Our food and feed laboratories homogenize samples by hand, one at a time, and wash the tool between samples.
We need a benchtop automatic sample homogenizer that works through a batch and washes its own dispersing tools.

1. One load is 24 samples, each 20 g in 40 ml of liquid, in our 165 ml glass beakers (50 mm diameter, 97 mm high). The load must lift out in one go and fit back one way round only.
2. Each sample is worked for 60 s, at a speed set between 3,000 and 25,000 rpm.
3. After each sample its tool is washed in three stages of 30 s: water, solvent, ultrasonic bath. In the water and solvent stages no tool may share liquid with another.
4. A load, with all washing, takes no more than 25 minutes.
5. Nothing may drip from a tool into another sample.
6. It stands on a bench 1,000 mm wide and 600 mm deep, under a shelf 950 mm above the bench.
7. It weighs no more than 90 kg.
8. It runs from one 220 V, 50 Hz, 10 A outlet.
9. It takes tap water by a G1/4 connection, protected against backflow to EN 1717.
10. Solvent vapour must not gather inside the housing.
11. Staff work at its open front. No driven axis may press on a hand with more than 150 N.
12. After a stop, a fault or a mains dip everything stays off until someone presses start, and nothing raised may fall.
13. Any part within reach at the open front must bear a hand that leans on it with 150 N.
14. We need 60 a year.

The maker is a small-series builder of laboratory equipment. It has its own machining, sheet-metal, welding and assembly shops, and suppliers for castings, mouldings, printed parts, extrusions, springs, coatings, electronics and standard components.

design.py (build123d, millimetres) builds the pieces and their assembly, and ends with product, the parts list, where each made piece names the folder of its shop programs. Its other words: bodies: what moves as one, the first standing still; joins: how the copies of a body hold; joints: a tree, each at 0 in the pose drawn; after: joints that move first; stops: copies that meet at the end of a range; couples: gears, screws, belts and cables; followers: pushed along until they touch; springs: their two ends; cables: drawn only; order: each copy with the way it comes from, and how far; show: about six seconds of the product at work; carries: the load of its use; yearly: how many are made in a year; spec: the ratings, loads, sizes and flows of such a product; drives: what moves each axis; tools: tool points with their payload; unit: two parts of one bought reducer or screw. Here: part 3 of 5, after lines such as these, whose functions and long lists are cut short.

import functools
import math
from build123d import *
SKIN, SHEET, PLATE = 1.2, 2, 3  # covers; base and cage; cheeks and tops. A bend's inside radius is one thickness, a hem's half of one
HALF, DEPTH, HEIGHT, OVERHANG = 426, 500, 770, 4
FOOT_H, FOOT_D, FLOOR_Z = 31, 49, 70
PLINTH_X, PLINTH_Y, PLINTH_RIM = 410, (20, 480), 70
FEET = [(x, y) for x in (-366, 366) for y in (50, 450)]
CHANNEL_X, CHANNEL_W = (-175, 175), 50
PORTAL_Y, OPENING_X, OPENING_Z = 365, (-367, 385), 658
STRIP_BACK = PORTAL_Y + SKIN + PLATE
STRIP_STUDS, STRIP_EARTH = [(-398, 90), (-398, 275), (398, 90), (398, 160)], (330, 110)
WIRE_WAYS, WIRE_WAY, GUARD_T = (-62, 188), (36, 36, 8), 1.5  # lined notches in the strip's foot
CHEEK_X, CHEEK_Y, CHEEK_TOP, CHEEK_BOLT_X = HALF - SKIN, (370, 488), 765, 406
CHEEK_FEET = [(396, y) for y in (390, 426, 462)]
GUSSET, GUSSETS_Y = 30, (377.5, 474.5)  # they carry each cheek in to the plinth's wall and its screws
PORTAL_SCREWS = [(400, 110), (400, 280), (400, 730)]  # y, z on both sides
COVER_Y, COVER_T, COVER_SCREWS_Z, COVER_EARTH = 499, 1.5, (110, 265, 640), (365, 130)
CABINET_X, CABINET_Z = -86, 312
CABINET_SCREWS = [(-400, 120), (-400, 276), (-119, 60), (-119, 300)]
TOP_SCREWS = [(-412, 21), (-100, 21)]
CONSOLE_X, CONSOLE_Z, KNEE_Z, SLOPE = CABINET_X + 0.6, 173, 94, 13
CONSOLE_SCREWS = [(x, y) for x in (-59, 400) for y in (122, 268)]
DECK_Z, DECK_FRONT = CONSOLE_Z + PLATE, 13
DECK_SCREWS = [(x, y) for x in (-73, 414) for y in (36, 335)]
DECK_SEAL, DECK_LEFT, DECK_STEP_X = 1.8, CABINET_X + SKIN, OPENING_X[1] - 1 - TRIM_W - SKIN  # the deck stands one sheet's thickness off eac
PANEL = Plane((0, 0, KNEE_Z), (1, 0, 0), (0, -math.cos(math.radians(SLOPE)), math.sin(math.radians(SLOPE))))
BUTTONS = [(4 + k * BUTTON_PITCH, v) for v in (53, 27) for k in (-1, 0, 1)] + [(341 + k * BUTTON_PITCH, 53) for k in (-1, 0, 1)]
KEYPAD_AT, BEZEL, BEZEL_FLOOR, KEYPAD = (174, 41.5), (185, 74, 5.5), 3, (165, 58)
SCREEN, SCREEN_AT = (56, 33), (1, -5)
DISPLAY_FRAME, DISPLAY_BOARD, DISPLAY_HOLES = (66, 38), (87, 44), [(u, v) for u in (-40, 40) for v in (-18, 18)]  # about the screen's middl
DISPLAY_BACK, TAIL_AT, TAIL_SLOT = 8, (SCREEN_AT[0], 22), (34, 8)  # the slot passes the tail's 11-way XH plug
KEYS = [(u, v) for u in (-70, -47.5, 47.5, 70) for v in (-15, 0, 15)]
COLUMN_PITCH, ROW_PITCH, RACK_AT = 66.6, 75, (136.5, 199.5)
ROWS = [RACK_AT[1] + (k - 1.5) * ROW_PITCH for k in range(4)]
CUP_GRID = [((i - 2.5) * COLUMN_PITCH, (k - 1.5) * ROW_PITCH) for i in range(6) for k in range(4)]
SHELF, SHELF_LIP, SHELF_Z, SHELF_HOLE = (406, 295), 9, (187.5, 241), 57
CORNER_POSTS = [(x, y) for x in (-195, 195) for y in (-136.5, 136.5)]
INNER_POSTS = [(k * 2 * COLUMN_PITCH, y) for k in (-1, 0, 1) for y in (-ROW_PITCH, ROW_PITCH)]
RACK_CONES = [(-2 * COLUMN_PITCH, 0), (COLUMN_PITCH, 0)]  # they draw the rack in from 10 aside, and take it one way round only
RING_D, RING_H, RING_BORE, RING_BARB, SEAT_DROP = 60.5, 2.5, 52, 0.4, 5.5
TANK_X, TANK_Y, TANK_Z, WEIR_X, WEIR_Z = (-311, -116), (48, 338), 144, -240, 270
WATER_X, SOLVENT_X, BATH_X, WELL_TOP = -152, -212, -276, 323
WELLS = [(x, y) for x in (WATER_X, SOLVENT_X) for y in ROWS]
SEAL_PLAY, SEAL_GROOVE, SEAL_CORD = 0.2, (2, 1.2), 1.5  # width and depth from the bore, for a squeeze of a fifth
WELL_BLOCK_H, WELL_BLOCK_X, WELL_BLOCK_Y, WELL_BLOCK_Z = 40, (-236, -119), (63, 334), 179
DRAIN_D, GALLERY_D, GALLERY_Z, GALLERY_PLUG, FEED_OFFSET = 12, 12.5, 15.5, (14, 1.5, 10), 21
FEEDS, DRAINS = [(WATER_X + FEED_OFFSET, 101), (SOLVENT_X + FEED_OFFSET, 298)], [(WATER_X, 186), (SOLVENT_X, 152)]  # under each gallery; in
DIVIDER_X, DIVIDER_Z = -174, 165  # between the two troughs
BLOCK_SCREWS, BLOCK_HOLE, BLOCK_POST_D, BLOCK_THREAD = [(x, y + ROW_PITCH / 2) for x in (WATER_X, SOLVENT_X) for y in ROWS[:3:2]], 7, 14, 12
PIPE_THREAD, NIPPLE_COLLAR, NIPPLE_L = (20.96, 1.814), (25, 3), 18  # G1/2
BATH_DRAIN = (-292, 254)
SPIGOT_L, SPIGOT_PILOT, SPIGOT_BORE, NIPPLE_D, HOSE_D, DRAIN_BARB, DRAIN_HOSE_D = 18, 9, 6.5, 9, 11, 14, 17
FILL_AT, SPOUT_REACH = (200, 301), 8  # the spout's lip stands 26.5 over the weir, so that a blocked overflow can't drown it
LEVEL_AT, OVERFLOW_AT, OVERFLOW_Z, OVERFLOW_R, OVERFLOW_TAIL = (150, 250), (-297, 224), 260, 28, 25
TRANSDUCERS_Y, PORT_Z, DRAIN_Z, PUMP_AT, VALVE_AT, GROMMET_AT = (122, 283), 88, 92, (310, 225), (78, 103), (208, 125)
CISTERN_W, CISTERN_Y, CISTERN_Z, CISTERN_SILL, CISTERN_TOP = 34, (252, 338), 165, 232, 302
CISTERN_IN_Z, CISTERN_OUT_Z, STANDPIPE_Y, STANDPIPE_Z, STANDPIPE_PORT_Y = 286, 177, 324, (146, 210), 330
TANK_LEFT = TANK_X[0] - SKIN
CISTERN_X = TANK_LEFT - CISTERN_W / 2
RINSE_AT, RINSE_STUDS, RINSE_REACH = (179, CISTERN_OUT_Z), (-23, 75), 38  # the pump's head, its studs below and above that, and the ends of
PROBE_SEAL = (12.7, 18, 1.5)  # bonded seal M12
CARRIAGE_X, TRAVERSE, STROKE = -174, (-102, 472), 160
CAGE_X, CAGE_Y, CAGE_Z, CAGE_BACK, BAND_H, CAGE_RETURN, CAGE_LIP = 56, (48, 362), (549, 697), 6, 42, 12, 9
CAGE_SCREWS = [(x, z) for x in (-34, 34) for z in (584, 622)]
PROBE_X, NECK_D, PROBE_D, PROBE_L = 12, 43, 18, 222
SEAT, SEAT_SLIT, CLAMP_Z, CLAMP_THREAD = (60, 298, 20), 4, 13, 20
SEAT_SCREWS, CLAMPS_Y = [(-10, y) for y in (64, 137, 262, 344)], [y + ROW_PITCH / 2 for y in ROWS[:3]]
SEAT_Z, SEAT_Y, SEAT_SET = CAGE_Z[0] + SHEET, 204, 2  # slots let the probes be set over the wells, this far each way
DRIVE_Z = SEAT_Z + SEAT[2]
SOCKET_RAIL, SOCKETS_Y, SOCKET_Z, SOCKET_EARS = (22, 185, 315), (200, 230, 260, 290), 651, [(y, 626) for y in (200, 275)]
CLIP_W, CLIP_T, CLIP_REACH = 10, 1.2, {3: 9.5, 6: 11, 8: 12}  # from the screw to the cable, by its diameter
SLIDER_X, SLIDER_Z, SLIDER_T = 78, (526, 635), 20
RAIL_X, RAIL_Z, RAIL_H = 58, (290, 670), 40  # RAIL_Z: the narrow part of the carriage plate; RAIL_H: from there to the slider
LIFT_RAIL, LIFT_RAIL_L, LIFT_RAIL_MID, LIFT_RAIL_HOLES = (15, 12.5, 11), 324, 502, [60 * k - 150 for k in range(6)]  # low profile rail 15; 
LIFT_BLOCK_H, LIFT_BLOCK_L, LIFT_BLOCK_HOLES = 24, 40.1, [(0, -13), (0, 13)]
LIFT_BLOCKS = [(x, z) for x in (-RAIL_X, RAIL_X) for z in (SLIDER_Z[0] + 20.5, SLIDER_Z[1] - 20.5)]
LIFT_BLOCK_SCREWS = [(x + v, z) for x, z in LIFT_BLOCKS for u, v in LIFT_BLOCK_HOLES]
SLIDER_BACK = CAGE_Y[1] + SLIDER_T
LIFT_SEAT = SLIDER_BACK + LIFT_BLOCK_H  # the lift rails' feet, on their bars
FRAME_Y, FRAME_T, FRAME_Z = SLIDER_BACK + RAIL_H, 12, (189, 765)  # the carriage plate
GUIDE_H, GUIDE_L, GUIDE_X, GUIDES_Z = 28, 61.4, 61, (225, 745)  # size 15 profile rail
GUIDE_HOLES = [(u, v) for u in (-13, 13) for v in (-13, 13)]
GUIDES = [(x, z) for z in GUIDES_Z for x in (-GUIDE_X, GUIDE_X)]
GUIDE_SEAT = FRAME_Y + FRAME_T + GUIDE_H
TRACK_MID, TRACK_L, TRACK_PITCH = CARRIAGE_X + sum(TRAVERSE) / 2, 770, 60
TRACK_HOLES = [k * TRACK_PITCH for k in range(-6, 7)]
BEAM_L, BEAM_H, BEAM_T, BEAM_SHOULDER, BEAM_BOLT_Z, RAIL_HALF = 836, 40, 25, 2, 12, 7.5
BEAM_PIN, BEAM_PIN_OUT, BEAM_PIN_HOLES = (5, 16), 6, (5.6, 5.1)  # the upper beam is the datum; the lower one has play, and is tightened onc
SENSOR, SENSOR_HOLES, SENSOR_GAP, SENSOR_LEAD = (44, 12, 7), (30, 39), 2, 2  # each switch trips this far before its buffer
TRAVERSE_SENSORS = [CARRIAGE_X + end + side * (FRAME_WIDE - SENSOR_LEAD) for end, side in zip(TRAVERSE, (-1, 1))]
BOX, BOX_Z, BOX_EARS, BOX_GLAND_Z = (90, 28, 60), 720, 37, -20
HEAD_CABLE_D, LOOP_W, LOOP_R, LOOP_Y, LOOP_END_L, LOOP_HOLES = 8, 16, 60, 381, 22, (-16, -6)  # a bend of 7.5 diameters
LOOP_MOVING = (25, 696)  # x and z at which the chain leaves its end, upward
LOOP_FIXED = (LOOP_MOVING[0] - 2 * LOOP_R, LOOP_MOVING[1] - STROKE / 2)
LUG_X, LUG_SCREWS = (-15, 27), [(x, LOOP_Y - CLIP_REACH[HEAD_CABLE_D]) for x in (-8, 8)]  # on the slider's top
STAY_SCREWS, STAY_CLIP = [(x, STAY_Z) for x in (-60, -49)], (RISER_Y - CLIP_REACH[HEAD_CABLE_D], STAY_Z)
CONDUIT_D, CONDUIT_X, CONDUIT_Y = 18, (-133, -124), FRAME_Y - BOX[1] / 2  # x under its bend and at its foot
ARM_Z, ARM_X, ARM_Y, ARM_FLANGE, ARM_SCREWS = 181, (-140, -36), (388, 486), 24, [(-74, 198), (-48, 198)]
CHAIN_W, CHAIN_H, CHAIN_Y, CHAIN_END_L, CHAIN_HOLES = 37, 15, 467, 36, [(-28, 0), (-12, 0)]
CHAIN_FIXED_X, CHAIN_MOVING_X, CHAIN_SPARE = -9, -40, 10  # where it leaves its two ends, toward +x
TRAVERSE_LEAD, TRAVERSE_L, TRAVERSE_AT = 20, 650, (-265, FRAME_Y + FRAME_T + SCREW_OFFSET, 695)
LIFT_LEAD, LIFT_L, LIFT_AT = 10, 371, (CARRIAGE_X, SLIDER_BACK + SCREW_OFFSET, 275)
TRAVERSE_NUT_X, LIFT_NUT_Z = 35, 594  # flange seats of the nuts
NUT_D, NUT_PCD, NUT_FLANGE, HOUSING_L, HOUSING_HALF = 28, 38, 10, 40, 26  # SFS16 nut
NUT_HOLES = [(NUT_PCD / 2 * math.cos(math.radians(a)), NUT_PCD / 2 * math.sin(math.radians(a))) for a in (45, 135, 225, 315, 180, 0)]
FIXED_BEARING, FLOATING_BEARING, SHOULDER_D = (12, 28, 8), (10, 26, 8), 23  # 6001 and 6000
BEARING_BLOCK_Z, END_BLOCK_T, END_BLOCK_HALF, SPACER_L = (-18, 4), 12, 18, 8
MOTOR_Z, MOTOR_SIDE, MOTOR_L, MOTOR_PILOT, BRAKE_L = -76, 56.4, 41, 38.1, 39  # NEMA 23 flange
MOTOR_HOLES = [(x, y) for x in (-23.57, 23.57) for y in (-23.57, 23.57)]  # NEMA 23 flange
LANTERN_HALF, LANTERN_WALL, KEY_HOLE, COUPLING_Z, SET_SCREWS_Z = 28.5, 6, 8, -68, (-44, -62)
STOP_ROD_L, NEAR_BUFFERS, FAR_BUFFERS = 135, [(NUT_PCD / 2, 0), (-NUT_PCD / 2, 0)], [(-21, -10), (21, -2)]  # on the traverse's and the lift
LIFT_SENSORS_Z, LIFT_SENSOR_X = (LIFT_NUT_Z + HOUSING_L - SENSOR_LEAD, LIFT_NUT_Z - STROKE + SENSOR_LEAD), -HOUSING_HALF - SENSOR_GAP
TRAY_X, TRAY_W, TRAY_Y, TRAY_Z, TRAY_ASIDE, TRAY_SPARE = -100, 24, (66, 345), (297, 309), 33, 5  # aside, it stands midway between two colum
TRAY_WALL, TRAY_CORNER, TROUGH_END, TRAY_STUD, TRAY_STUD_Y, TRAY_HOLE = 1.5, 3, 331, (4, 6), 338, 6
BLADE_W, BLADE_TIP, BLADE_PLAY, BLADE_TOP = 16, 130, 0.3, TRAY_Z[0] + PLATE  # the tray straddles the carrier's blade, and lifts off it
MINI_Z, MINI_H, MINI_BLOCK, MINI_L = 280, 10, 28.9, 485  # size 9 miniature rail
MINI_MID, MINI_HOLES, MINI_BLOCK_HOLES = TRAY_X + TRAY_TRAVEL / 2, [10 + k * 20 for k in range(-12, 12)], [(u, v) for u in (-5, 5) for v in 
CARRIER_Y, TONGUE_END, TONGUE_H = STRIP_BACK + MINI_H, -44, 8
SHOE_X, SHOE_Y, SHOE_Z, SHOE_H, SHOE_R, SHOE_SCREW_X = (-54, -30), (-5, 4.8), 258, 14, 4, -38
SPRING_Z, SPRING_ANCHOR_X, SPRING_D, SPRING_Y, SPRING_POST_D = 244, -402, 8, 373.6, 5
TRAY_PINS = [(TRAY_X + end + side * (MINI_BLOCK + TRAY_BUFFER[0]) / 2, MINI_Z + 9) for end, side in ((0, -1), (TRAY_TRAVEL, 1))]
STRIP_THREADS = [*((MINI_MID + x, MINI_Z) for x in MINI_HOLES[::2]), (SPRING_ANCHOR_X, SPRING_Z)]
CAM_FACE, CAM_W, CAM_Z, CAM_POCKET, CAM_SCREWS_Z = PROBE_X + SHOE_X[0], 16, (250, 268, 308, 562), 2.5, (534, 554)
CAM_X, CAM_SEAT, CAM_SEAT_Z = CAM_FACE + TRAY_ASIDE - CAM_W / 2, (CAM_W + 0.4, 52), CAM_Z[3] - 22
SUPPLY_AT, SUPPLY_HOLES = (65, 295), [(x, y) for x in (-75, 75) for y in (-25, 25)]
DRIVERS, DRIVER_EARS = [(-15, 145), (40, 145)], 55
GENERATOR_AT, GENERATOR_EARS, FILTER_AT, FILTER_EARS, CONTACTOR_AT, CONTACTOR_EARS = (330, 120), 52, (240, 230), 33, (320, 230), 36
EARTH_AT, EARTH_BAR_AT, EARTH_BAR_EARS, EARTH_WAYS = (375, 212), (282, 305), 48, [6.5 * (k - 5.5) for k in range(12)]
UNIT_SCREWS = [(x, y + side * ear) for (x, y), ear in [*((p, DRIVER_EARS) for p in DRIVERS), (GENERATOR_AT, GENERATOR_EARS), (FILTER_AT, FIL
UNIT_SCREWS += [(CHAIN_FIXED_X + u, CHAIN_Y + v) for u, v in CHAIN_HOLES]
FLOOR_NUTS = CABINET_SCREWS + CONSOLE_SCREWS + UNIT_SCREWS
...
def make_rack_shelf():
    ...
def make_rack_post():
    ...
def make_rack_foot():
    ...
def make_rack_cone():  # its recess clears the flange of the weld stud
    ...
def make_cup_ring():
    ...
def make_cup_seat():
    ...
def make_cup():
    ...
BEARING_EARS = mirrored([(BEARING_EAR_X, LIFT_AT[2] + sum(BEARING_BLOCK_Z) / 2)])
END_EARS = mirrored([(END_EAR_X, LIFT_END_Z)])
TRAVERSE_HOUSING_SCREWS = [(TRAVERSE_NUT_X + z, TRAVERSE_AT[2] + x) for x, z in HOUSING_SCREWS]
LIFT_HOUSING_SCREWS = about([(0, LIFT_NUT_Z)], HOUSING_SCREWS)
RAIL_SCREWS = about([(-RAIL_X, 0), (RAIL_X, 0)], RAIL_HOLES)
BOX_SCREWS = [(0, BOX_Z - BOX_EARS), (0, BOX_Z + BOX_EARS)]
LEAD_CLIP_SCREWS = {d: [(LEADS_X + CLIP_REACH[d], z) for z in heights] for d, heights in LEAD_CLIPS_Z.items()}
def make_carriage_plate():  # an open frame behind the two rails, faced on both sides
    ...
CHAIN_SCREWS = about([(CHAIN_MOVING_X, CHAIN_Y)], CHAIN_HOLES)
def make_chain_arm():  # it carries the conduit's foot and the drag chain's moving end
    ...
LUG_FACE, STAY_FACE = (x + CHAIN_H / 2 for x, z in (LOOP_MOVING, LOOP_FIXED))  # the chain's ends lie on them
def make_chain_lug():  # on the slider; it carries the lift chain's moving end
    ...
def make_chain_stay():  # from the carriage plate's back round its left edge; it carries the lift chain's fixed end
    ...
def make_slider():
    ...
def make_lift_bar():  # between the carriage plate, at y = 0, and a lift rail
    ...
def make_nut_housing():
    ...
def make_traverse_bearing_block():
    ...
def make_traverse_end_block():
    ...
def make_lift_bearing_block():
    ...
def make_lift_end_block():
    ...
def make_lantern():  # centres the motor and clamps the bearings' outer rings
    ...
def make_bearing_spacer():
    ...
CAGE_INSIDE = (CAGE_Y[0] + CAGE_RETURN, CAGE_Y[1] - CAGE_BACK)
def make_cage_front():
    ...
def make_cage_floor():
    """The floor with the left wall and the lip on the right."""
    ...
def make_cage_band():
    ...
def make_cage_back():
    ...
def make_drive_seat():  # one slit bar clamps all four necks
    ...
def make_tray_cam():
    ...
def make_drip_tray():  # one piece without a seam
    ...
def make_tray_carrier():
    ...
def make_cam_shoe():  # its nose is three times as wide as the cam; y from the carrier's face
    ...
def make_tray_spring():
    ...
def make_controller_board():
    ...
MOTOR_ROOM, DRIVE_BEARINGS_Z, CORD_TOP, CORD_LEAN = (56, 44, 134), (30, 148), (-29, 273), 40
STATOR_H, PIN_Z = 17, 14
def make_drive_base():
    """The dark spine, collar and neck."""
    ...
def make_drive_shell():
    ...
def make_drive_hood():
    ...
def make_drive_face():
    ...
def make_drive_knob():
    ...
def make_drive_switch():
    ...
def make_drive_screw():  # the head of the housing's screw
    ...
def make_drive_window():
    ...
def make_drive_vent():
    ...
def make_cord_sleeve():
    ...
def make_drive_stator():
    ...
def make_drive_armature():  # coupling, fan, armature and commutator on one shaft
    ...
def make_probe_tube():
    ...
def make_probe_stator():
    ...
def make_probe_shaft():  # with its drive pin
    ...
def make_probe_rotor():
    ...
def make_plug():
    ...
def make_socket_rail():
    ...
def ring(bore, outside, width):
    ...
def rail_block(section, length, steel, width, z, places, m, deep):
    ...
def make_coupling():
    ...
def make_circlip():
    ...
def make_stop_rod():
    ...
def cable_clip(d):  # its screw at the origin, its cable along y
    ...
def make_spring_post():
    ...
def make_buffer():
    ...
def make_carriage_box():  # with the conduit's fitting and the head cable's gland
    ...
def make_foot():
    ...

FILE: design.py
def make_keypad_window():  # the keypad's top foil runs on, clear, over the display
    with BuildPart() as window:
        extrude(pads(Plane.XY.offset(0.5), [SCREEN_AT], *SCREEN, 1), 0.3)
    return window.part


def make_key():
    with BuildPart() as key:
        extrude(pads(Plane.XY, [(0, 0)], 15, 8, 2.5), 0.7)
    return key.part


def make_display():
    with BuildPart() as display:
        extrude(pads(Plane.XY, [(0, 0)], *DISPLAY_BOARD), -1.6)
        holes(at_z(DISPLAY_HOLES, 0), -Z, CLEAR[3], 1.6)
        extrude(pads(Plane.XY, [(0, 0)], *DISPLAY_FRAME), DISPLAY_BACK + BEZEL_FLOOR - 0.2)
        slab((-13, 13), (-2.5, 2.5), (-8, -1.6))
    return display.part


def eared(w, length, h, ear, thick=3):
    """A closed unit on a foot with a screw hole at each end."""
    extrude(pads(Plane.XY, [(0, 0)], w, length, 2), h)
    extrude(pads(Plane.XY, [(0, 0)], min(w, 24), 2 * ear + 12, 3), thick)
    holes([(0, side * ear, 0) for side in (-1, 1)], Z, CLEAR[4], thick)


def make_supply():
    with BuildPart() as supply:
        Box(215, 115, 30, align=BASE)
        slab((90.5, 107.5), (-56, 56), (16, 30), CUT)
        for k in range(10):
            slab((92, 106), (9.5 * k - 43.5, 9.5 * k - 42), (16, 24))
        extrude(pads(Plane.XY.offset(30), [(12 * k - 92, 0) for k in range(15)], 4, 90, 2), -1, mode=CUT)
        holes(at_z(SUPPLY_HOLES, 0), Z, 4, 4)
    return supply.part


def make_stepper_driver():
    with BuildPart() as driver:
        eared(33, 98, 66, DRIVER_EARS)
        for z in range(10, 60, 8):
            slab((-16.5, -9), (-49, 49), (z, z + 5), CUT)
        for y in ((-44, -12), (4, 44)):
            slab((0, 12), y, (66, 75))
    return driver.part


def make_earth_bar():
    with BuildPart() as bar:
        eared(10, 84, 14, EARTH_BAR_EARS)
        holes([(0, y, 14) for y in EARTH_WAYS], -Z, 4, 6)
    return bar.part


def make_generator():
    with BuildPart() as generator:
        eared(70, 92, 36, GENERATOR_EARS)
        for x in range(-28, 28, 8):
            slab((x, x + 4), (-46, 30), (26, 36), CUT)
    return generator.part


def make_mains_filter():
    with BuildPart() as unit:
        eared(45, 52, 30, FILTER_EARS)
    return unit.part


def make_contactor():
    with BuildPart() as unit:
        eared(45, 58, 46, CONTACTOR_EARS)
        slab((-22.5, 22.5), (-14, 14), (46, 58))
        holes([(9 * k, v, 46) for k in range(-2, 3) for v in (-21, 21)], -Z, 6, 3)
    return unit.part


def make_conduit_clamp():
    with BuildPart() as clamp:
        extrude(hexagon(0, 26), 6)
        turned([(0, -10), (10, -10), (10, 6), (12.5, 6), (12.5, 30), (0, 30)])
        holes([(0, 0, -10)], Z, 15, 40)
        holes([(0, 0, 30)], -Z, CONDUIT_D, 20)
    return clamp.part


def make_chain_end():  # the chain leaves it at x = 0
    with BuildPart() as end:
        slab((-CHAIN_END_L, 0), (-CHAIN_W / 2, CHAIN_W / 2), (0, CHAIN_H))
        slab((-CHAIN_END_L, 0), (3 - CHAIN_W / 2, CHAIN_W / 2 - 3), (3, CHAIN_H), CUT)
        holes(at_z(CHAIN_HOLES, 0), Z, CLEAR[4], 3)
    return end.part


def make_loop_end():  # the lift's chain leaves it at x = 0
    screws = [(x, 0) for x in LOOP_HOLES]
    with BuildPart() as end:
        slab((-LOOP_END_L, 0), (-LOOP_W / 2, LOOP_W / 2), (0, CHAIN_H))
        slab((-LOOP_END_L, 0), (3 - LOOP_W / 2, LOOP_W / 2 - 3), (3, CHAIN_H), CUT)
        holes(at_z(screws, 0), Z, CLEAR[3], 3)
        cones(at_z(screws, 3), -Z, 6.8, CLEAR[3], 1.7)
    return end.part


def make_inlet():
    with BuildPart() as inlet:
        extrude(pads(Plane.XY, [(0, 0)], 31, 51.5, 2), 3)
        extrude(pads(Plane.XY, [(0, 0)], 50, 12, 6), 3)
        extrude(pads(Plane.XY, [(0, 0)], 27, 47, 2), -24)
        extrude(outline(Plane.XY.offset(3), [(-12, -22), (12, -22), (12, -11), (7, -6), (-7, -6), (-12, -11)]), 17, -Z, mode=CUT)
        extrude(pads(Plane.XY.offset(3), [(0, 14)], 20, 13, 1), 3.5)
        for x, y in ((-7, -15), (0, -11), (7, -15)):
            slab((x - 1, x + 1), (y - 2, y + 2), (-32, 0))
        holes([(x, 0, 0) for x in (-20, 20)], Z, CLEAR[3], 3)
        cones([(x, 0, 3) for x in (-20, 20)], -Z, 6.8, CLEAR[3], 1.7)
    return inlet.part


def make_fan_frame():
    with BuildPart() as frame:
        extrude(pads(Plane.XY, [(0, 0)], 60, 60, 4), 25)
        holes([(0, 0, 0)], Z, 57, 25)
        rods([(0, 0, 22)], Z, 31, 3)
        with Locations((0, 0, 22)), PolarLocations(22, 3):
            Box(15, 3, 3, align=BASE)
        holes(at_z(FAN_HOLES, 0), Z, 4, 25)
    return frame.part


def make_fan_rotor():
    with BuildPart() as rotor:
        rods([(0, 0, 2)], Z, 31, 20)
        with Locations((0, 0, 11)), PolarLocations(20, 7):
            Box(14, 1.2, 16, rotation=(35, 0, 0))
    return rotor.part


def make_stop_button():
    with BuildPart() as stop:
        turned([(0, -28), (7.5, -28), (7.5, -10), (8, -10), (8, 0), (10, 0), (10, 5), (7, 5), (7, 13), (15, 13), (15, 22), (11, 26), (0, 27)])
        for x in (-4, 4):
            slab((x - 0.25, x + 0.25), (-1.4, 1.4), (-34, -28))
    return stop.part


def make_grommet():
    with BuildPart() as grommet:
        turned([(7.5, 2), (12.5, 2), (12.5, 0), (10, 0), (10, -3), (11.5, -3), (11.5, -3.6), (9.6, -6), (7.5, -6)])
    return grommet.part


def make_edge_guard():  # bent round a notch of the strip, whose back is y = 0
    w, h, corner = WIRE_WAY
    with BuildPart() as guard:
        extrude(pads(front(GUARD_T), [(0, 0)], w + 4 * GUARD_T, h + 4 * GUARD_T, corner + 2 * GUARD_T), PLATE + 2 * GUARD_T)
        slab((-w, w), (-PLATE, 0), (0, h), CUT)
        extrude(pads(front(0), [(0, 0)], w, h, corner), PLATE)
        extrude(pads(front(GUARD_T), [(0, 0)], w - 2 * GUARD_T, h - 2 * GUARD_T, corner - GUARD_T), PLATE + 2 * GUARD_T, mode=CUT)
        slab((-w, w), (-w, w), (-h, 0), CUT)
    return guard.part


def make_deck_seal():  # round the deck's left and back edges; the walls squeeze it by a third
    height, back = (CONSOLE_Z, DECK_Z), PORTAL_Y + DECK_SEAL
    with BuildPart() as tape:
        slab((DECK_LEFT - DECK_SEAL, DECK_LEFT), (DECK_FRONT + 3, back), height)
        slab((DECK_LEFT, DECK_STEP_X + DECK_SEAL), (PORTAL_Y, back), height)
        slab((DECK_STEP_X, HALF - 2 * SKIN), (PORTAL_Y - SKIN, back - SKIN), height)
    return tape.part


def make_ring_terminal():
    with BuildPart() as tag:
        add(ring(4.3, 8, 0.8))
        slab((3, 9), (-2, 2), (0, 0.8))
        slab((8, 16), (-2.5, 2.5), (0, 4.5))
    return tag.part


def make_pump():  # its head stands outside the case
    with BuildPart() as pump:
        extrude(pads(Plane.XY, [(0, 0)], 78, 24, 12), 3)
        turned([(0, -68), (16, -68), (16, 0), (26, 0), (26, 23), (23, 26), (0, 26)])
        rods([(x, -18, 14) for x in (-12, 12)], -Y, NIPPLE_D, 20)
        holes([(x - PUMP_AT[0], 0, 0) for x, z in PUMP_SCREWS], Z, CLEAR[3], 3)
    return pump.part

def make_rinse_pump():  # its motor stands over its head, toward +x
    axis, studs = CISTERN_W / 2, [(x, 0, 0) for x in RINSE_STUDS]
    with BuildPart() as pump:
        extrude(pads(Plane.XY, [(sum(RINSE_STUDS) / 2, 0)], RINSE_STUDS[1] - RINSE_STUDS[0] + 14, 24, 4), 3)
        slab((-15, 15), (-20, 20), (3, 2 * axis - 3))
        rods([(15, 0, axis)], X, 27.6, 52)
        rods([(0, -RINSE_REACH, axis)], Y, NIPPLE_D, 2 * RINSE_REACH)
        holes(studs, Z, CLEAR[4], 3)
        holes(studs, Z, 6, 1)  # over the studs' flanges
    return pump.part


def make_valve():  # G1/4 inlet; z points into the cabinet
    with BuildPart() as valve:
        extrude(pads(Plane.XY, [(0, 0)], 56, 20, 6), 8)
        slab((-17, 17), (-22, 12), (0, 38))
        rods([(0, 0, 0)], -Z, 13.2, 16)
        holes([(0, 0, -16)], Z, 8, 20)
        for side in (-1, 1):
            slab((side * 1, side * 25), (12, 44), (10, 36))
        rods([(x, PORT_Z - VALVE_AT[1], 38) for x in (-10, 10)], Z, NIPPLE_D, 18)
        holes([(x - VALVE_AT[0], 0, 0) for x, z in VALVE_SCREWS], Z, 4, 8)
    return valve.part


def bulkhead(m, flats, barb, bore, cock=False):
    elbow = 7.5 + m / 2
    with BuildPart() as fitting:
        extrude(hexagon(0, flats), 4)
        turned([(0, -28), (barb / 2, -28), (barb / 2, -12), (m / 2, -12), (m / 2, elbow + m / 2 + 0.5), (0, elbow + m / 2 + 0.5)])
        rods([(0, 0, elbow)], Y, barb, 2 * m)
        if cock:
            slab((-3, 3), (-22, 4), (20, 23))
        holes([(0, 0, -28)], Z, bore, 28.75 + elbow + bore / 2)
        holes([(0, 0, elbow)], Y, bore - 0.5, 2 * m)
    return fitting.part


NIPPLE_END_Z, ANGLE_REACH = TANK_Z - NIPPLE_L, 32


def make_feed_elbow():  # its swivel nut draws it onto a nipple's end at z = 0; its hose leaves toward -x
    drop, d = PORT_Z - NIPPLE_END_Z, SPIGOT_BORE + 10
    with BuildPart() as fitting:
        extrude(hexagon(-3, 26), 14)
        rods([(0, 0, 0)], -Z, d, d / 2 - drop)
        rods([(0, 0, drop)], -X, NIPPLE_D, ANGLE_REACH)
        holes([(0, 0, 0)], Z, PIPE_THREAD[0], 11)
        holes([(0, 0, 0)], -Z, SPIGOT_BORE + 0.5, SPIGOT_BORE / 2 + 1 - drop)
        holes([(0, 0, drop)], -X, SPIGOT_BORE, ANGLE_REACH)
    return fitting.part


def make_gallery_plug():
    d, _, long = GALLERY_PLUG
    with BuildPart() as plug:
        turned([(0, 0), (d / 2, 0), (d / 2, 1 - long), (d / 2 - 1, -long), (0, -long)])
        extrude(hexagon(0, 7), -5, mode=CUT)
    return plug.part


def o_ring(bore):
    with BuildPart() as seal:
        Torus((bore + SEAL_CORD) / 2, SEAL_CORD / 2)
    return seal.part


def make_transducer():
    with BuildPart() as transducer:
        turned([(0, 0), (22.5, 0), (22.5, 3), (18, 20), (19, 20), (19, 32), (18, 32), (18, 46), (7, 46), (7, 52), (0, 52)])
    return transducer.part


def make_level_probe():  # its prism points into the bath
    with BuildPart() as probe:
        extrude(hexagon(0, 19), 4)
        turned([(0, -20), (6, -20), (6, 4), (4, 4), (4, 6), (0, 10)])
    return probe.part


def make_probe_seal():  # its steel ring and its lip as one, pressed flat
    return ring(*PROBE_SEAL)


# ---------------------------------------------------------------- bought: fasteners
@functools.cache
def screw(head, m, length):
    """ISO 4762 cap, ISO 7380 button, ISO 10642 countersunk or ISO 4026 set screw."""
    r, tip = m / 2, [(0, -length), (0.4 * m, -length), (m / 2, 0.12 * m - length)]
    cap, dome, key = {3: (2.75, 2.85, 2.5), 4: (3.5, 3.8, 3), 5: (4.25, 4.75, 4), 6: (5, 5.25, 5)}[m]
    top = {"cap": m, "button": 0.55 * m}.get(head, 0)
    with BuildPart() as part:
        turned(tip + {"cap": [(r, 0), (cap, 0), (cap, 0.9 * m), (cap - 0.1 * m, m)],
                      "button": [(r, 0), (dome, 0), (dome, 0.08 * m), (0.85 * dome, 0.27 * m), (0.5 * dome, top)],
                      "sunk": [(r, -0.62 * m), (1.12 * m, 0)], "set": [(r, 0)]}[head] + [(0, top)])
        extrude(hexagon(top, {"cap": key, "set": m / 2}.get(head, 0.64 * m)), -0.4 * m, mode=CUT)
    return part.part


def nut(d, flats, height):
    with BuildPart() as part:
        extrude(hexagon(0, flats), height)
        holes([(0, 0, 0)], Z, d, height)
    return part.part


def make_beam_pin():
    d, long = BEAM_PIN
    with BuildPart() as pin:
        Cylinder(d / 2, long, align=BASE)
        chamfer(pin.edges().filter_by(GeomType.CIRCLE), 0.5)
    return pin.part


def clinch_nut(m):
    shank, body, height = CLINCH[m]
    with BuildPart() as part:
        turned([(m / 2, -0.9), (shank / 2, -0.9), (shank / 2, 0), (body / 2, 0), (body / 2, height), (m / 2, height)])
    return part.part


def stud(m, length):
    with BuildPart() as part:
        turned([(0, 0), (m / 2, 0), (m / 2, length - 0.5), (m / 2 - 0.45, length), (0, length)])
    return part.part


def weld_stud(m, length):
    with BuildPart() as part:
        add(stud(m, length))
        Cylinder((m + WELD_FLANGE[0]) / 2, WELD_FLANGE[1], align=BASE)
    return part.part


# ---------------------------------------------------------------- where each copy stands
def facing(points, way, x_dir=None):
    return [(Plane(p, x_dir, way) if x_dir else Plane(p, z_dir=way)).location for p in points]


def within(frames, places):
    return [frame * place for frame in frames for place in places]


def shifted(*points):
    return [Location(p) for p in points]


HERE, CARRIAGE = [Location()], [Location((CARRIAGE_X, 0, 0))]
TRAVERSE_DRIVE, LIFT_DRIVE = facing([TRAVERSE_AT], X, -Z), shifted(LIFT_AT)
BOTH = TRAVERSE_DRIVE + LIFT_DRIVE
ENDS = within(TRAVERSE_DRIVE, shifted((0, 0, TRAVERSE_L))) + within(LIFT_DRIVE, shifted((0, 0, LIFT_L)))
NUTS = facing([(CARRIAGE_X + TRAVERSE_NUT_X, *TRAVERSE_AT[1:])], X, -Z) + shifted((*LIFT_AT[:2], LIFT_NUT_Z))
DISPERSERS = shifted(*[(CARRIAGE_X + PROBE_X, y, DRIVE_Z) for y in ROWS])
TRAY, RACK, PAD = shifted((TRAY_X, 0, 0)), shifted((*RACK_AT, 0)), facing(on_panel([KEYPAD_AT]), PANEL.z_dir, X)
FRAME_BACK, BLOCK_TOP, UNDER, LEFT_INSIDE = FRAME_Y + FRAME_T, WELL_BLOCK_Z + WELL_BLOCK_H, FLOOR_Z - SHEET, SKIN - HALF
SENSORS = facing([(x, FRAME_BACK + SENSOR_GAP, GUIDES_Z[0] + BEAM_H / 2) for x in TRAVERSE_SENSORS], Z, Y) + facing([(CARRIAGE_X + LIFT_SENSOR_X, FRAME_BACK, z) for z in LIFT_SENSORS_Z], Y, -X)
COVER_SCREWS = mirrored([(CHEEK_BOLT_X, z) for z in COVER_SCREWS_Z])
FIXED_PAIR = within(BOTH, shifted((0, 0, -FIXED_BEARING[2]), (0, 0, -2 * FIXED_BEARING[2])))
CLINCHED = (SHEET, COVER_T, PLATE)  # the first three earth studs are clinched into sheet so thick, the others welded on
EARTHS = {  # where each earth stud stands, which way, and the way that its lead leaves
    "mains": ((*EARTH_AT, FLOOR_Z), Z, Y), "cover": (*at_y([COVER_EARTH], COVER_Y), -Y, -Z), "strip": (*at_y([STRIP_EARTH], STRIP_BACK - PLATE), -Y, Z), "floor": ((EARTH_BAR_AT[0], 196, FLOOR_Z), Z, Y),
    "cheek": ((CHEEK_X - PLATE, 428, 130), -X, -Z), "portal": ((403, PORTAL_Y + SKIN, 350), Y, -Z), "console": ((HALF - SKIN, 95, 100), -X, Z), "deck": ((EARTH_BAR_AT[0], 110, CONSOLE_Z), -Z, Y),
    "cabinet": ((CABINET_X - SKIN, 270, 120), -X, -Y), "tank": ((TANK_LEFT, GROMMET_AT[0] + 4, 200), -X, -Z), "cage": ((CARRIAGE_X - CAGE_X, 238, 562), -X, Z)}
BONDS = [Plane(at, lead, way).location for at, way, lead in EARTHS.values()]
WELDED_BONDS = BONDS[len(CLINCHED):]
TERMINALS = BONDS[:len(CLINCHED)] + within(WELDED_BONDS, shifted((0, 0, WELD_FLANGE[1])))
INNER_SLEEVES, STEMS = shifted(*at_z(WELLS, WELL_TOP - INNER_L)), shifted(*at_z(FEEDS, STEM_Z))
RINSE_PUMP, CISTERN_INLET = facing(at_x([RINSE_AT], TANK_LEFT), -X, Z), facing([(CISTERN_X, CISTERN_Y[0] + SKIN, CISTERN_IN_Z)], Y, X)
CONDUIT_FOOT = (CARRIAGE_X + CONDUIT_X[1], CONDUIT_Y)
CLIPS = within(CARRIAGE, facing(at_z(LUG_SCREWS[:1], SLIDER_Z[1] + SHEET), Z, -Y) + facing(at_x([STAY_CLIP], STAY_FACE), -X, -Y))
LEAD_CLIPS = {d: within(CARRIAGE, facing(at_y(points, FRAME_BACK), Y, X)) for d, points in LEAD_CLIP_SCREWS.items()}
LOOP_ENDS = within(CARRIAGE, facing([(LUG_FACE, LOOP_Y, LOOP_MOVING[1]), (STAY_FACE, LOOP_Y, LOOP_FIXED[1])], -X, Z))
CARRIER_SCREWS = within(TRAY, facing(at_y(about([(0, MINI_Z)], MINI_BLOCK_HOLES), CARRIER_Y + PLATE), Y))
PLACES = {
    "Plinth": HERE, "Floor": HERE, "Left cheek": HERE, "Right cheek": HERE, "Portal": HERE, "Rear cover": HERE, "Low strip": HERE, "Strip trim": HERE, "Trim tape": HERE,
    "Cross channel": shifted(*[(x, sum(PLINTH_Y) / 2, FOOT_H + SHEET) for x in CHANNEL_X]),
    "Foot": shifted(*at_z(FEET, 0)), "Weld nut": shifted(*at_z(FEET, FOOT_H + SHEET)),
    "Gusset": [p for side in (-1, 1) for p in facing([(side * (CHEEK_X - PLATE), y, FLOOR_Z + PLATE) for y in GUSSETS_Y], Z, -X * side)],
    "Cheek nut": facing(at_z(mirrored(CHEEK_FEET), UNDER), -Z), "Cheek screw": facing(at_z(mirrored(CHEEK_FEET), FLOOR_Z + PLATE), Z),
    "Lower beam": shifted((0, GUIDE_SEAT, GUIDES_Z[0])), "Upper beam": shifted((0, GUIDE_SEAT, GUIDES_Z[1])),
    "Beam screw": facing([(side * CHEEK_BOLT_X, CHEEK_Y[1], z + v) for z in GUIDES_Z for side in (-1, 1) for v in (-BEAM_BOLT_Z, BEAM_BOLT_Z)], Y),
    "Beam pin": facing([(side * CHEEK_BOLT_X, CHEEK_Y[1] - PLATE + BEAM_PIN_OUT, z) for z in GUIDES_Z for side in (-1, 1)], -Y),
    "Traverse rail": facing([(TRACK_MID, GUIDE_SEAT, z) for z in GUIDES_Z], -Y, X),
    "Traverse rail screw": facing([(TRACK_MID + x, GUIDE_SEAT - 9.7, z) for z in GUIDES_Z for x in TRACK_HOLES], -Y),
    "Traverse block": within(CARRIAGE, facing(at_y(GUIDES, GUIDE_SEAT), -Y, X)),
    "Traverse block screw": within(CARRIAGE, facing(at_y(about(GUIDES, GUIDE_HOLES), FRAME_Y + SINK[4][1]), -Y)),
    "Buffer": [place for drive, end, near, far in zip(BOTH, ENDS, NEAR_BUFFERS, FAR_BUFFERS)
               for place in (drive * Location((*near, BEARING_BLOCK_Z[1])), end * facing([(*far, (FLOATING_BEARING[2] - END_BLOCK_T) / 2)], -Z)[0])],
    "Limit sensor": SENSORS, "Sensor screw": within(SENSORS, shifted(*[(x, 0, SENSOR[2]) for x in SENSOR_HOLES])),
    "Traverse screw": TRAVERSE_DRIVE, "Traverse nut": NUTS[:1], "Traverse bearing block": TRAVERSE_DRIVE, "Traverse end block": ENDS[:1],
    "Traverse motor": within(TRAVERSE_DRIVE, [Location((0, 0, MOTOR_Z), (0, 0, 180))]), "Traverse motor shaft": within(TRAVERSE_DRIVE, shifted((0, 0, MOTOR_Z))),
    "Hanger screw": facing(at_z(HANGERS, GUIDES_Z[1] + BEAM_H / 2), Z),
    "Lift screw": LIFT_DRIVE, "Lift nut": NUTS[1:], "Lift bearing block": LIFT_DRIVE, "Lift end block": ENDS[1:],
    "Lift motor": within(LIFT_DRIVE, shifted((0, 0, MOTOR_Z))), "Lift motor shaft": within(LIFT_DRIVE, shifted((0, 0, MOTOR_Z))),
    "Bearing block screw": within(CARRIAGE, facing(at_y(BEARING_EARS, FRAME_BACK), Y)), "End block screw": within(CARRIAGE, facing(at_y(END_EARS, FRAME_BACK), Y)),
    "Lantern": BOTH, "Fixed inner ring": FIXED_PAIR, "Fixed outer ring": FIXED_PAIR, "Floating inner ring": ENDS, "Floating outer ring": ENDS,
    "Circlip": within(ENDS, shifted((0, 0, FLOATING_BEARING[2]))),
    "Bearing spacer": within(BOTH, shifted((0, 0, -2 * FIXED_BEARING[2] - SPACER_L))), "Lock nut": within(BOTH, facing([(0, 0, -2 * FIXED_BEARING[2] - SPACER_L)], -Z)),
    "Coupling": within(BOTH, shifted((0, 0, COUPLING_Z))), "Set screw": within(BOTH, facing([(0, -10.5, SET_SCREWS_Z[0]), (0, -9.5, SET_SCREWS_Z[1])], -Y)),
    "Motor screw": within(BOTH, facing(at_z(MOTOR_HOLES, MOTOR_Z - 5), -Z)),
    "Nut housing": NUTS, "Nut screw": within(NUTS, facing(at_z(NUT_HOLES[:4], -NUT_FLANGE), -Z)), "Stop rod": within(NUTS[1:], facing(at_z(NUT_HOLES[4:5], -NUT_FLANGE), -Z)),
    "Housing screw": within(CARRIAGE, facing(at_y(TRAVERSE_HOUSING_SCREWS, FRAME_Y + SINK[5][1]), -Y)),
    "Carriage plate": shifted((CARRIAGE_X, FRAME_Y, 0)), "Carriage box": shifted((CARRIAGE_X, FRAME_Y, BOX_Z)), "Box screw": within(CARRIAGE, facing(at_y(BOX_SCREWS, FRAME_Y - 3), -Y)),
    "Chain arm": CARRIAGE, "Arm screw": within(CARRIAGE, facing(at_y(ARM_SCREWS, FRAME_Y - SHEET), -Y)), "Arm nut": within(CARRIAGE, shifted(*at_z(CHAIN_SCREWS, ARM_Z + SHEET))),
    "Conduit clamp": shifted((*CONDUIT_FOOT, ARM_Z + SHEET)), "Conduit nut": facing([(*CONDUIT_FOOT, ARM_Z)], -Z, X), "Chain screw": within(CARRIAGE, facing(at_z(CHAIN_SCREWS, ARM_Z - 3), -Z)),
    "Chain end": shifted((CHAIN_FIXED_X, CHAIN_Y, FLOOR_Z)) + within(CARRIAGE, facing([(CHAIN_MOVING_X, CHAIN_Y, ARM_Z)], -Z, X)),
    "Lift bar": within(CARRIAGE, shifted(*[(side * RAIL_X, FRAME_Y, LIFT_RAIL_MID) for side in (-1, 1)])),
    "Lift rail": within(CARRIAGE, facing([(side * RAIL_X, LIFT_SEAT, LIFT_RAIL_MID) for side in (-1, 1)], -Y, Z)),
    "Lift rail screw": within(CARRIAGE, facing(at_y(RAIL_SCREWS, LIFT_SEAT - 7.2), -Y)), "Lift block": within(CARRIAGE, facing(at_y(LIFT_BLOCKS, LIFT_SEAT), -Y, Z)),
    "Slider": shifted((CARRIAGE_X, CAGE_Y[1], 0)), "Slider screw": within(CARRIAGE, facing(at_y(LIFT_HOUSING_SCREWS, CAGE_Y[1] + SINK[5][1]), -Y)),
    "Lift block screw": within(CARRIAGE, facing(at_y(LIFT_BLOCK_SCREWS, CAGE_Y[1] + SINK[4][1]), -Y)),
    "Tray cam": shifted((CARRIAGE_X, SLIDER_BACK - CAM_POCKET, 0)), "Cam screw": within(CARRIAGE, facing([(CAM_X, SLIDER_BACK - CAM_POCKET + PLATE, z) for z in CAM_SCREWS_Z], Y)),
    "Cage front": CARRIAGE, "Cage floor": CARRIAGE, "Cage band": CARRIAGE, "Cage back": CARRIAGE, "Cage screw": within(CARRIAGE, facing(at_y(CAGE_SCREWS, CAGE_INSIDE[1]), -Y)),
    "Drive seat": shifted((CARRIAGE_X, 0, SEAT_Z)), "Seat screw": within(CARRIAGE, facing(at_z(SEAT_SCREWS, CAGE_Z[0]), -Z)),
    "Clamp screw": within(CARRIAGE, facing([(PROBE_X + SEAT[0] / 2 - SINK[6][1], y, SEAT_Z + CLAMP_Z) for y in CLAMPS_Y], X)),
    "Socket rail": shifted((CARRIAGE_X - CAGE_X, 0, 0)), "Socket screw": within(CARRIAGE, facing(at_x(SOCKET_EARS, -CAGE_X - 3), -X)),
    "Socket nut": within(CARRIAGE, facing(at_x(SOCKET_EARS, SHEET - CAGE_X), X)),
    "Cable clip": CLIPS, "Lead clip": LEAD_CLIPS[3], "Pair clip": LEAD_CLIPS[6], "Clip screw": within(CLIPS[1:] + LEAD_CLIPS[3] + LEAD_CLIPS[6], shifted((0, 0, 2 * CLIP_T))),
    "Chain lug": CARRIAGE, "Lug screw": within(CLIPS[:1], shifted((0, 0, 2 * CLIP_T))) + within(CARRIAGE, shifted(*at_z(LUG_SCREWS[1:], SLIDER_Z[1] + SHEET))),
    "Chain stay": CARRIAGE, "Stay screw": within(CARRIAGE, facing(at_y(STAY_SCREWS, FRAME_BACK + SHEET), Y)), "Loop end": LOOP_ENDS, "Loop screw": within(LOOP_ENDS, shifted(*[(x, 0, 3) for x in LOOP_HOLES])),
    "Plug": shifted(*[(CARRIAGE_X - CAGE_X - SOCKET_RAIL[0] / 2, y, SOCKET_Z + 17) for y in SOCKETS_Y]),
    **dict.fromkeys(("Drive base", "Drive shell", "Drive hood", "Drive face", "Drive knob", "Drive switch", "Drive window", "Drive vent", "Drive screw", "Cord sleeve", "Drive stator", "Drive armature", "Probe tube", "Probe stator", "Probe shaft", "Probe rotor"), DISPERSERS),
    "Drive bearing": within(DISPERSERS, shifted(*[(0, 0, z) for z in DRIVE_BEARINGS_Z])), "Probe bearing": within(DISPERSERS, shifted((0, 0, 1))), "Probe bush": within(DISPERSERS, shifted((0, 0, STATOR_H - PROBE_L))),
    "Strip stud": facing(at_y(STRIP_STUDS, PORTAL_Y), Y), "Strip nut": facing(at_y(STRIP_STUDS, STRIP_BACK), Y),
    "Portal screw": [p for side in (-1, 1) for p in facing(at_x(PORTAL_SCREWS, side * HALF), X * side)],
    "Portal nut": [p for side in (-1, 1) for p in facing(at_x(PORTAL_SCREWS, side * (CHEEK_X - PLATE)), -X * side)], "Floor nut": facing(at_z(FLOOR_NUTS, UNDER), -Z),
    "Edge guard": shifted(*[(x, STRIP_BACK, FLOOR_Z) for x in WIRE_WAYS]), "Deck seal": HERE, **dict.fromkeys(("Rack pin", "Rack cone"), within(RACK, shifted(*at_z(RACK_CONES, DECK_Z)))),
    "Top cover": HERE, "Service panel": HERE, "Canopy": HERE, "Hatch screw": shifted(*at_z(ROOF_SCREWS, HEIGHT + SKIN)) + facing(at_x(SIDE_SCREWS, -HALF - SKIN), -X),
    "Hatch nut": facing(at_z(ROOF_SCREWS, HEIGHT - SKIN), -Z) + facing(at_x(SIDE_SCREWS, LEFT_INSIDE), X),
    "Cover standoff": facing(at_y(COVER_SCREWS, CHEEK_Y[1] - PLATE), Y), "Cover screw": facing(at_y(COVER_SCREWS, COVER_Y + COVER_T), Y),
    "Tray rail": facing([(MINI_MID, STRIP_BACK, MINI_Z)], Y, X), "Tray block": facing([(TRAY_X, STRIP_BACK, MINI_Z)], Y, X),
    "Tray rail screw": facing(at_y(STRIP_THREADS[:-1], STRIP_BACK + 3), Y),
    "Tray pin": facing(at_y(TRAY_PINS, STRIP_BACK - PLATE), Y), "Tray buffer": facing(at_y(TRAY_PINS, STRIP_BACK), Y),
    "Spring post": facing(at_y(STRIP_THREADS[-1:], STRIP_BACK), Y, X) + facing([(TRAY_X, CARRIER_Y, SPRING_Z)], -Y, X), "Tray spring": facing([(SPRING_ANCHOR_X + SPRING_POST_D / 2, SPRING_Y, SPRING_Z)], X),
    "Tray carrier": TRAY, "Drip tray": TRAY, "Tray stud": shifted((TRAY_X, TRAY_STUD_Y, BLADE_TOP)), "Carrier washer": CARRIER_SCREWS, "Carrier screw": within(CARRIER_SCREWS, shifted((0, 0, 0.5))),
    "Cam shoe": shifted((TRAY_X, CARRIER_Y, SHOE_Z)), "Shoe screw": facing([(TRAY_X + SHOE_SCREW_X, CARRIER_Y + SHOE_Y[0], SHOE_Z)], -Y),
    **dict.fromkeys(("Cabinet front", "Cabinet back", "Cabinet top", "Tank shell", "Console front", "Console left", "Console right", "Deck"), HERE),
    "Foot screw": facing(at_z(CABINET_SCREWS + CONSOLE_SCREWS, FLOOR_Z + SKIN), Z),
    "Top nut": facing(at_z(TOP_SCREWS, CABINET_Z - SKIN) + at_z(DECK_SCREWS, CONSOLE_Z - SKIN), -Z), "Top screw": facing(at_z(TOP_SCREWS, CABINET_Z + PLATE) + at_z(DECK_SCREWS, DECK_Z), Z),
    "Tank left": shifted((TANK_LEFT, 0, 0)), "Tank right": shifted((TANK_X[1], 0, 0)), "Weir": shifted((WEIR_X - SKIN, 0, 0)), "Divider": shifted((DIVIDER_X, 0, 0)),
    "Spigot": facing(at_z([BATH_DRAIN], TANK_Z), -Z) + facing([(CISTERN_X, CISTERN_Y[0], CISTERN_OUT_Z)], -Y), "Fill spout": facing(at_x([FILL_AT], TANK_LEFT), -X),
    "Overflow pipe": shifted((*OVERFLOW_AT, 0)), "Drain pipe": shifted(*at_z(DRAINS, 0)), "Nipple": shifted(*at_z(FEEDS, TANK_Z)), "Feed elbow": shifted(*at_z(FEEDS, NIPPLE_END_Z)),
    "Cistern": HERE, "Cistern side": shifted((TANK_LEFT - CISTERN_W - SKIN, 0, 0)), "Standpipe": shifted((CISTERN_X, STANDPIPE_Y, STANDPIPE_Z[0])),
    "Rinse pump": RINSE_PUMP, "Pump stud": within(RINSE_PUMP, shifted(*[(x, 0, 0) for x in RINSE_STUDS])), "Pump nut": within(RINSE_PUMP, shifted(*[(x, 0, 3) for x in RINSE_STUDS])),
    "Well block": shifted((0, 0, WELL_BLOCK_Z)), "Block post": shifted(*at_z(BLOCK_SCREWS, TANK_Z)), "Block washer": shifted(*at_z(BLOCK_SCREWS, BLOCK_TOP)), "Well block screw": shifted(*at_z(BLOCK_SCREWS, BLOCK_TOP + 1)),
    "Gallery plug": [p for y, way in zip(WELL_BLOCK_Y, (-Y, Y)) for p in facing([(x, y, WELL_BLOCK_Z + z) for x, z in GALLERIES], way)],
    "Outer sleeve": shifted(*at_z(WELLS, OUTER_Z)), "Inner sleeve": INNER_SLEEVES[:len(ROWS)], "Solvent sleeve": INNER_SLEEVES[len(ROWS):], "Head seal": within(INNER_SLEEVES, shifted((0, 0, INNER_RING))),
    "Foot seal": within(INNER_SLEEVES, shifted((0, 0, FOOT_RING))), "Feed stem": STEMS, "Stem seal": within(STEMS, shifted(*[(0, 0, z) for z in STEM_RINGS])),
    "Transducer": facing([(BATH_X, y, TANK_Z) for y in TRANSDUCERS_Y], -Z),
    "Level probe": facing(at_x([LEVEL_AT], TANK_X[0] + PROBE_SEAL[2]), X, Y), "Probe seal": facing(at_x([LEVEL_AT], TANK_X[0]), X), "Probe nut": facing(at_x([LEVEL_AT], TANK_LEFT), -X, Y),
    "Pump": facing(at_x([PUMP_AT], -HALF), -X, -Y), "Pump screw": facing(at_x(PUMP_SCREWS, -HALF - 3), -X),
    "Wall nut": facing(at_x(PUMP_SCREWS, LEFT_INSIDE), X) + facing(at_x(INLET_SCREWS, HALF - SKIN), -X),
    "Water valve": facing(at_x([VALVE_AT], LEFT_INSIDE), X, Y), "Valve screw": facing(at_x(VALVE_SCREWS, -HALF), -X),
    "Bulkhead": facing(at_x(PORTS[:1], -HALF), -X, -Y) + CISTERN_INLET, "Drain cock": facing(at_x(PORTS[1:], -HALF), -X, Y),
    "Bulkhead nut": facing(at_x(PORTS, LEFT_INSIDE), X, Y) + within(CISTERN_INLET, facing([(0, 0, -SKIN)], -Z, Y)),
    "Drain bulkhead": facing(at_x(DRAIN_PORTS, -HALF), -X, Y), "Drain nut": facing(at_x(DRAIN_PORTS, LEFT_INSIDE), X, Y),
    "Grommet": facing(at_x([GROMMET_AT], CONSOLE_X + SKIN), X),
    "Button body": facing(on_panel(BUTTONS), PANEL.z_dir, X), "Button": facing(on_panel(BUTTONS), PANEL.z_dir, X), "Button nut": facing(on_panel(BUTTONS, -SKIN), -PANEL.z_dir, X),
    "Bezel": PAD, **dict.fromkeys(("Keypad", "Keypad window"), within(PAD, shifted((0, 0, BEZEL_FLOOR)))), "Key": within(PAD, shifted(*at_z(KEYS, BEZEL_FLOOR + 0.8))), "Display": within(PAD, shifted((*SCREEN_AT, -DISPLAY_BACK))),
    "Bezel screw": within(PAD, shifted(*at_z(DISPLAY_SCREWS, BEZEL_FLOOR))), "Display standoff": within(PAD, facing(at_z(DISPLAY_SCREWS, 0), -Z)), "Display screw": within(PAD, facing(at_z(DISPLAY_SCREWS, -DISPLAY_BACK - 1.6), -Z)),
    "Inlet": facing(at_x([INLET_AT], HALF), X, Y), "Inlet screw": facing(at_x(INLET_SCREWS, HALF + 3), X),
    "Fan frame": facing(at_x([FAN_AT], HALF - SKIN), -X, Y), "Fan rotor": facing(at_x([FAN_AT], HALF - SKIN), -X, Y), "Fan screw": facing(at_x(about([FAN_AT], FAN_HOLES), HALF), X),
    "Stop button": facing(at_x([STOP_AT], HALF), X, Y), "Stop nut": facing(at_x([STOP_AT], HALF - SKIN), -X, Y),
    "Supply": shifted((*SUPPLY_AT, FLOOR_Z)), "Supply screw": facing(at_z(about([SUPPLY_AT], SUPPLY_HOLES), UNDER), -Z),

    "Stepper driver": shifted(*at_z(DRIVERS, FLOOR_Z)), "Generator": shifted((*GENERATOR_AT, FLOOR_Z)),
    "Mains filter": shifted((*FILTER_AT, FLOOR_Z)), "Contactor": shifted((*CONTACTOR_AT, FLOOR_Z)), "Earth bar": shifted((*EARTH_BAR_AT, FLOOR_Z)), "Unit screw": shifted(*at_z(UNIT_SCREWS, FLOOR_Z + 3)),
    "Earth stud": [bond * Location((0, 0, -t)) for bond, t in zip(BONDS, CLINCHED)], "Weld stud": WELDED_BONDS, "Contact washer": WELDED_BONDS,
    "Earth terminal": TERMINALS, "Earth washer": within(TERMINALS, shifted((0, 0, 0.8))), "Earth nut": within(TERMINALS, shifted((0, 0, 1.3))),
    "Controller board": shifted((*BOARD_AT, BOARD_Z)), "Board standoff": shifted(*at_z(about([BOARD_AT], BOARD_HOLES), UNDER)), "Board screw": shifted(*at_z(about([BOARD_AT], BOARD_HOLES), BOARD_Z + BOARD[2])),
    "Rack shelf": within(RACK, shifted(*[(0, 0, z) for z in SHELF_Z])), "Rack post": within(RACK, shifted(*at_z(CORNER_POSTS + INNER_POSTS, SHELF_Z[0]))), "Rack foot": within(RACK, shifted(*at_z(CORNER_POSTS, DECK_Z))),
    "Rack screw": within(RACK, shifted(*at_z(CORNER_POSTS + INNER_POSTS, SHELF_Z[1])) + facing(at_z(INNER_POSTS, SHELF_Z[0] - SKIN), -Z)),
    "Cup seat": within(RACK, shifted(*at_z(CUP_GRID, SHELF_Z[0]))), "Cup ring": within(RACK, shifted(*at_z(CUP_GRID, SHELF_Z[1]))), "Cup": within(RACK, shifted(*at_z(CUP_GRID, SHELF_Z[0] - SEAT_DROP))),
}
SCREWS = {
    "Cheek screw": ("cap", 6, 12), "Beam screw": ("cap", 6, 16), "Traverse rail screw": ("cap", 4, 20), "Traverse block screw": ("cap", 4, 12), "Sensor screw": ("button", 3, 12),
    "Hanger screw": ("button", 5, 50), "Bearing block screw": ("cap", 6, 25), "End block screw": ("cap", 5, 20), "Set screw": ("set", 4, 6), "Motor screw": ("cap", 5, 75),
    "Nut screw": ("cap", 5, 20), "Housing screw": ("cap", 5, 16), "Box screw": ("cap", 4, 12), "Lift rail screw": ("cap", 4, 30), "Lift block screw": ("cap", 4, 20), "Slider screw": ("cap", 5, 25), "Cam screw": ("button", 4, 10),
    "Cage screw": ("button", 6, 20), "Seat screw": ("button", 5, 12), "Clamp screw": ("cap", 6, 40), "Socket screw": ("button", 4, 8), "Clip screw": ("button", 4, 10), "Portal screw": ("button", 4, 8), "Cover screw": ("button", 4, 8),
    "Tray rail screw": ("cap", 3, 6), "Shoe screw": ("button", 3, 8), "Carrier screw": ("button", 3, 6), "Foot screw": ("button", 4, 6), "Top screw": ("button", 4, 8),
    "Arm screw": ("button", 4, 12), "Chain screw": ("cap", 4, 8), "Hatch screw": ("button", 4, 6), "Lug screw": ("button", 4, 12), "Stay screw": ("button", 4, 12), "Loop screw": ("sunk", 3, 6),
    "Well block screw": ("cap", 5, 50), "Pump screw": ("button", 3, 8), "Valve screw": ("button", 4, 8), "Bezel screw": ("sunk", 3, 6), "Display screw": ("button", 3, 6), "Inlet screw": ("sunk", 3, 8), "Fan screw": ("button", 4, 10),
    "Supply screw": ("cap", 4, 5), "Unit screw": ("cap", 4, 8), "Board screw": ("button", 3, 6), "Rack screw": ("button", 4, 8),
}


def placed(name, piece):
    return [place * piece for place in PLACES[name]]


if __name__ == "__main__":
    assembly = Compound(children=[
        *placed("Plinth", make_plinth()),  # Plinth
        *placed("Cross channel", make_cross_channel()),  # Cross channel
        *placed("Floor", make_floor()),  # Floor
        *placed("Left cheek", make_left_cheek()),  # Left cheek
        *placed("Right cheek", make_right_cheek()),  # Right cheek
        *placed("Gusset", make_gusset()),  # Gusset
        *placed("Lower beam", make_lower_beam()),  # Lower beam
        *placed("Upper beam", make_upper_beam()),  # Upper beam
        *placed("Portal", make_portal()),  # Portal
        *placed("Top cover", make_top_cover()),  # Top cover
        *placed("Rear cover", make_rear_cover()),  # Rear cover
        *placed("Low strip", make_low_strip()),  # Low strip
        *placed("Strip trim", make_strip_trim()),  # Strip trim
        *placed("Cabinet front", make_cabinet_front()),  # Cabinet front
        *placed("Cabinet back", make_cabinet_back()),  # Cabinet back
        *placed("Service panel", make_service_panel()),  # Service panel
        *placed("Cabinet top", make_cabinet_top()),  # Cabinet top
        *placed("Console front", make_console_front()),  # Console front
        *placed("Console left", make_console_left()),  # Console left
        *placed("Console right", make_console_right()),  # Console right
        *placed("Canopy", make_canopy()),  # Canopy
        *placed("Deck", make_deck()),  # Deck
        *placed("Bezel", make_bezel()),  # Bezel
        *placed("Tank shell", make_tank_shell()),  # Tank shell
        *placed("Tank left", make_tank_left()),  # Tank left
        *placed("Tank right", make_tank_right()),  # Tank right
        *placed("Weir", make_weir()),  # Weir
        *placed("Divider", make_divider()),  # Divider
        *placed("Cistern", make_cistern()),  # Cistern
        *placed("Cistern side", make_cistern_side()),  # Cistern side
        *placed("Standpipe", make_standpipe()),  # Standpipe
        *placed("Spigot", make_spigot()),  # Spigot
        *placed("Fill spout", make_fill_spout()),  # Fill spout
        *placed("Overflow pipe", make_overflow_pipe()),  # Overflow pipe
        *placed("Drain pipe", make_drain_pipe()),  # Drain pipe
        *placed("Nipple", make_nipple()),  # Nipple
        *placed("Feed stem", make_feed_stem()),  # Feed stem
        *placed("Block post", make_block_post()),  # Block post
        *placed("Well block", make_well_block()),  # Well block
        *placed("Outer sleeve", make_outer_sleeve()),  # Outer sleeve
        *placed("Inner sleeve", make_inner_sleeve()),  # Inner sleeve
        *placed("Solvent sleeve", make_solvent_sleeve()),  # Solvent sleeve
        *placed("Rack shelf", make_rack_shelf()),  # Rack shelf
        *placed("Rack post", make_rack_post()),  # Rack post
        *placed("Rack foot", make_rack_foot()),  # Rack foot
        *placed("Rack cone", make_rack_cone()),  # Rack cone
        *placed("Cup seat", make_cup_seat()),  # Cup seat
        *placed("Cup ring", make_cup_ring()),  # Cup ring
        *placed("Carriage plate", make_carriage_plate()),  # Carriage plate
        *placed("Chain arm", make_chain_arm()),  # Chain arm
        *placed("Chain lug", make_chain_lug()),  # Chain lug
        *placed("Chain stay", make_chain_stay()),  # Chain stay
        *placed("Slider", make_slider()),  # Slider
        *placed("Lift bar", make_lift_bar()),  # Lift bar
        *placed("Nut housing", make_nut_housing()),  # Nut housing
        *placed("Traverse bearing block", make_traverse_bearing_block()),  # Traverse bearing block
        *placed("Traverse end block", make_traverse_end_block()),  # Traverse end block
        *placed("Lift bearing block", make_lift_bearing_block()),  # Lift bearing block
        *placed("Lift end block", make_lift_end_block()),  # Lift end block
        *placed("Lantern", make_lantern()),  # Lantern
        *placed("Bearing spacer", make_bearing_spacer()),  # Bearing spacer
        *placed("Cage front", make_cage_front()),  # Cage front
        *placed("Cage floor", make_cage_floor()),  # Cage floor
        *placed("Cage band", make_cage_band()),  # Cage band
        *placed("Cage back", make_cage_back()),  # Cage back
        *placed("Drive seat", make_drive_seat()),  # Drive seat
        *placed("Tray cam", make_tray_cam()),  # Tray cam
        *placed("Drip tray", make_drip_tray()),  # Drip tray
        *placed("Tray carrier", make_tray_carrier()),  # Tray carrier
        *placed("Cam shoe", make_cam_shoe()),  # Cam shoe
        *placed("Tray spring", make_tray_spring()),  # Tray spring
        *placed("Controller board", make_controller_board()),  # Controller board
        *placed("Cup", make_cup()),  # Cup
        *placed("Drive base", make_drive_base()),  # Drive base
        *placed("Drive shell", make_drive_shell()),  # Drive shell
        *placed("Drive hood", make_drive_hood()),  # Drive hood
        *placed("Drive face", make_drive_face()),  # Drive face
        *placed("Drive knob", make_drive_knob()),  # Drive knob
        *placed("Drive switch", make_drive_switch()),  # Drive switch
        *placed("Drive window", make_drive_window()),  # Drive window
        *placed("Drive vent", make_drive_vent()),  # Drive vent
        *placed("Drive screw", make_drive_screw()),  # Drive screw
        *placed("Cord sleeve", make_cord_sleeve()),  # Cord sleeve
        *placed("Drive stator", make_drive_stator()),  # Drive stator
        *placed("Drive armature", make_drive_armature()),  # Drive armature
        *placed("Probe tube", make_probe_tube()),  # Probe tube
        *placed("Probe stator", make_probe_stator()),  # Probe stator
        *placed("Probe shaft", make_probe_shaft()),  # Probe shaft
        *placed("Probe rotor", make_probe_rotor()),  # Probe rotor
        *placed("Plug", make_plug()),  # Plug
        *placed("Socket rail", make_socket_rail()),  # Socket rail
        *placed("Lift block", rail_block(LIFT_RAIL, LIFT_BLOCK_L, 23.1, 34, (4.5, LIFT_BLOCK_H), LIFT_BLOCK_HOLES, 4, 6)),  # Lift block
        *placed("Coupling", make_coupling()),  # Coupling
        *placed("Circlip", make_circlip()),  # Circlip
        *placed("Stop rod", make_stop_rod()),  # Stop rod
        *placed("Buffer", make_buffer()),  # Buffer
        *placed("Cable clip", cable_clip(HEAD_CABLE_D)),  # Cable clip
        *placed("Lead clip", cable_clip(3)),  # Lead clip
        *placed("Pair clip", cable_clip(6)),  # Pair clip
        *placed("Spring post", make_spring_post()),  # Spring post
        *placed("Carriage box", make_carriage_box()),  # Carriage box
        *placed("Foot", make_foot()),  # Foot
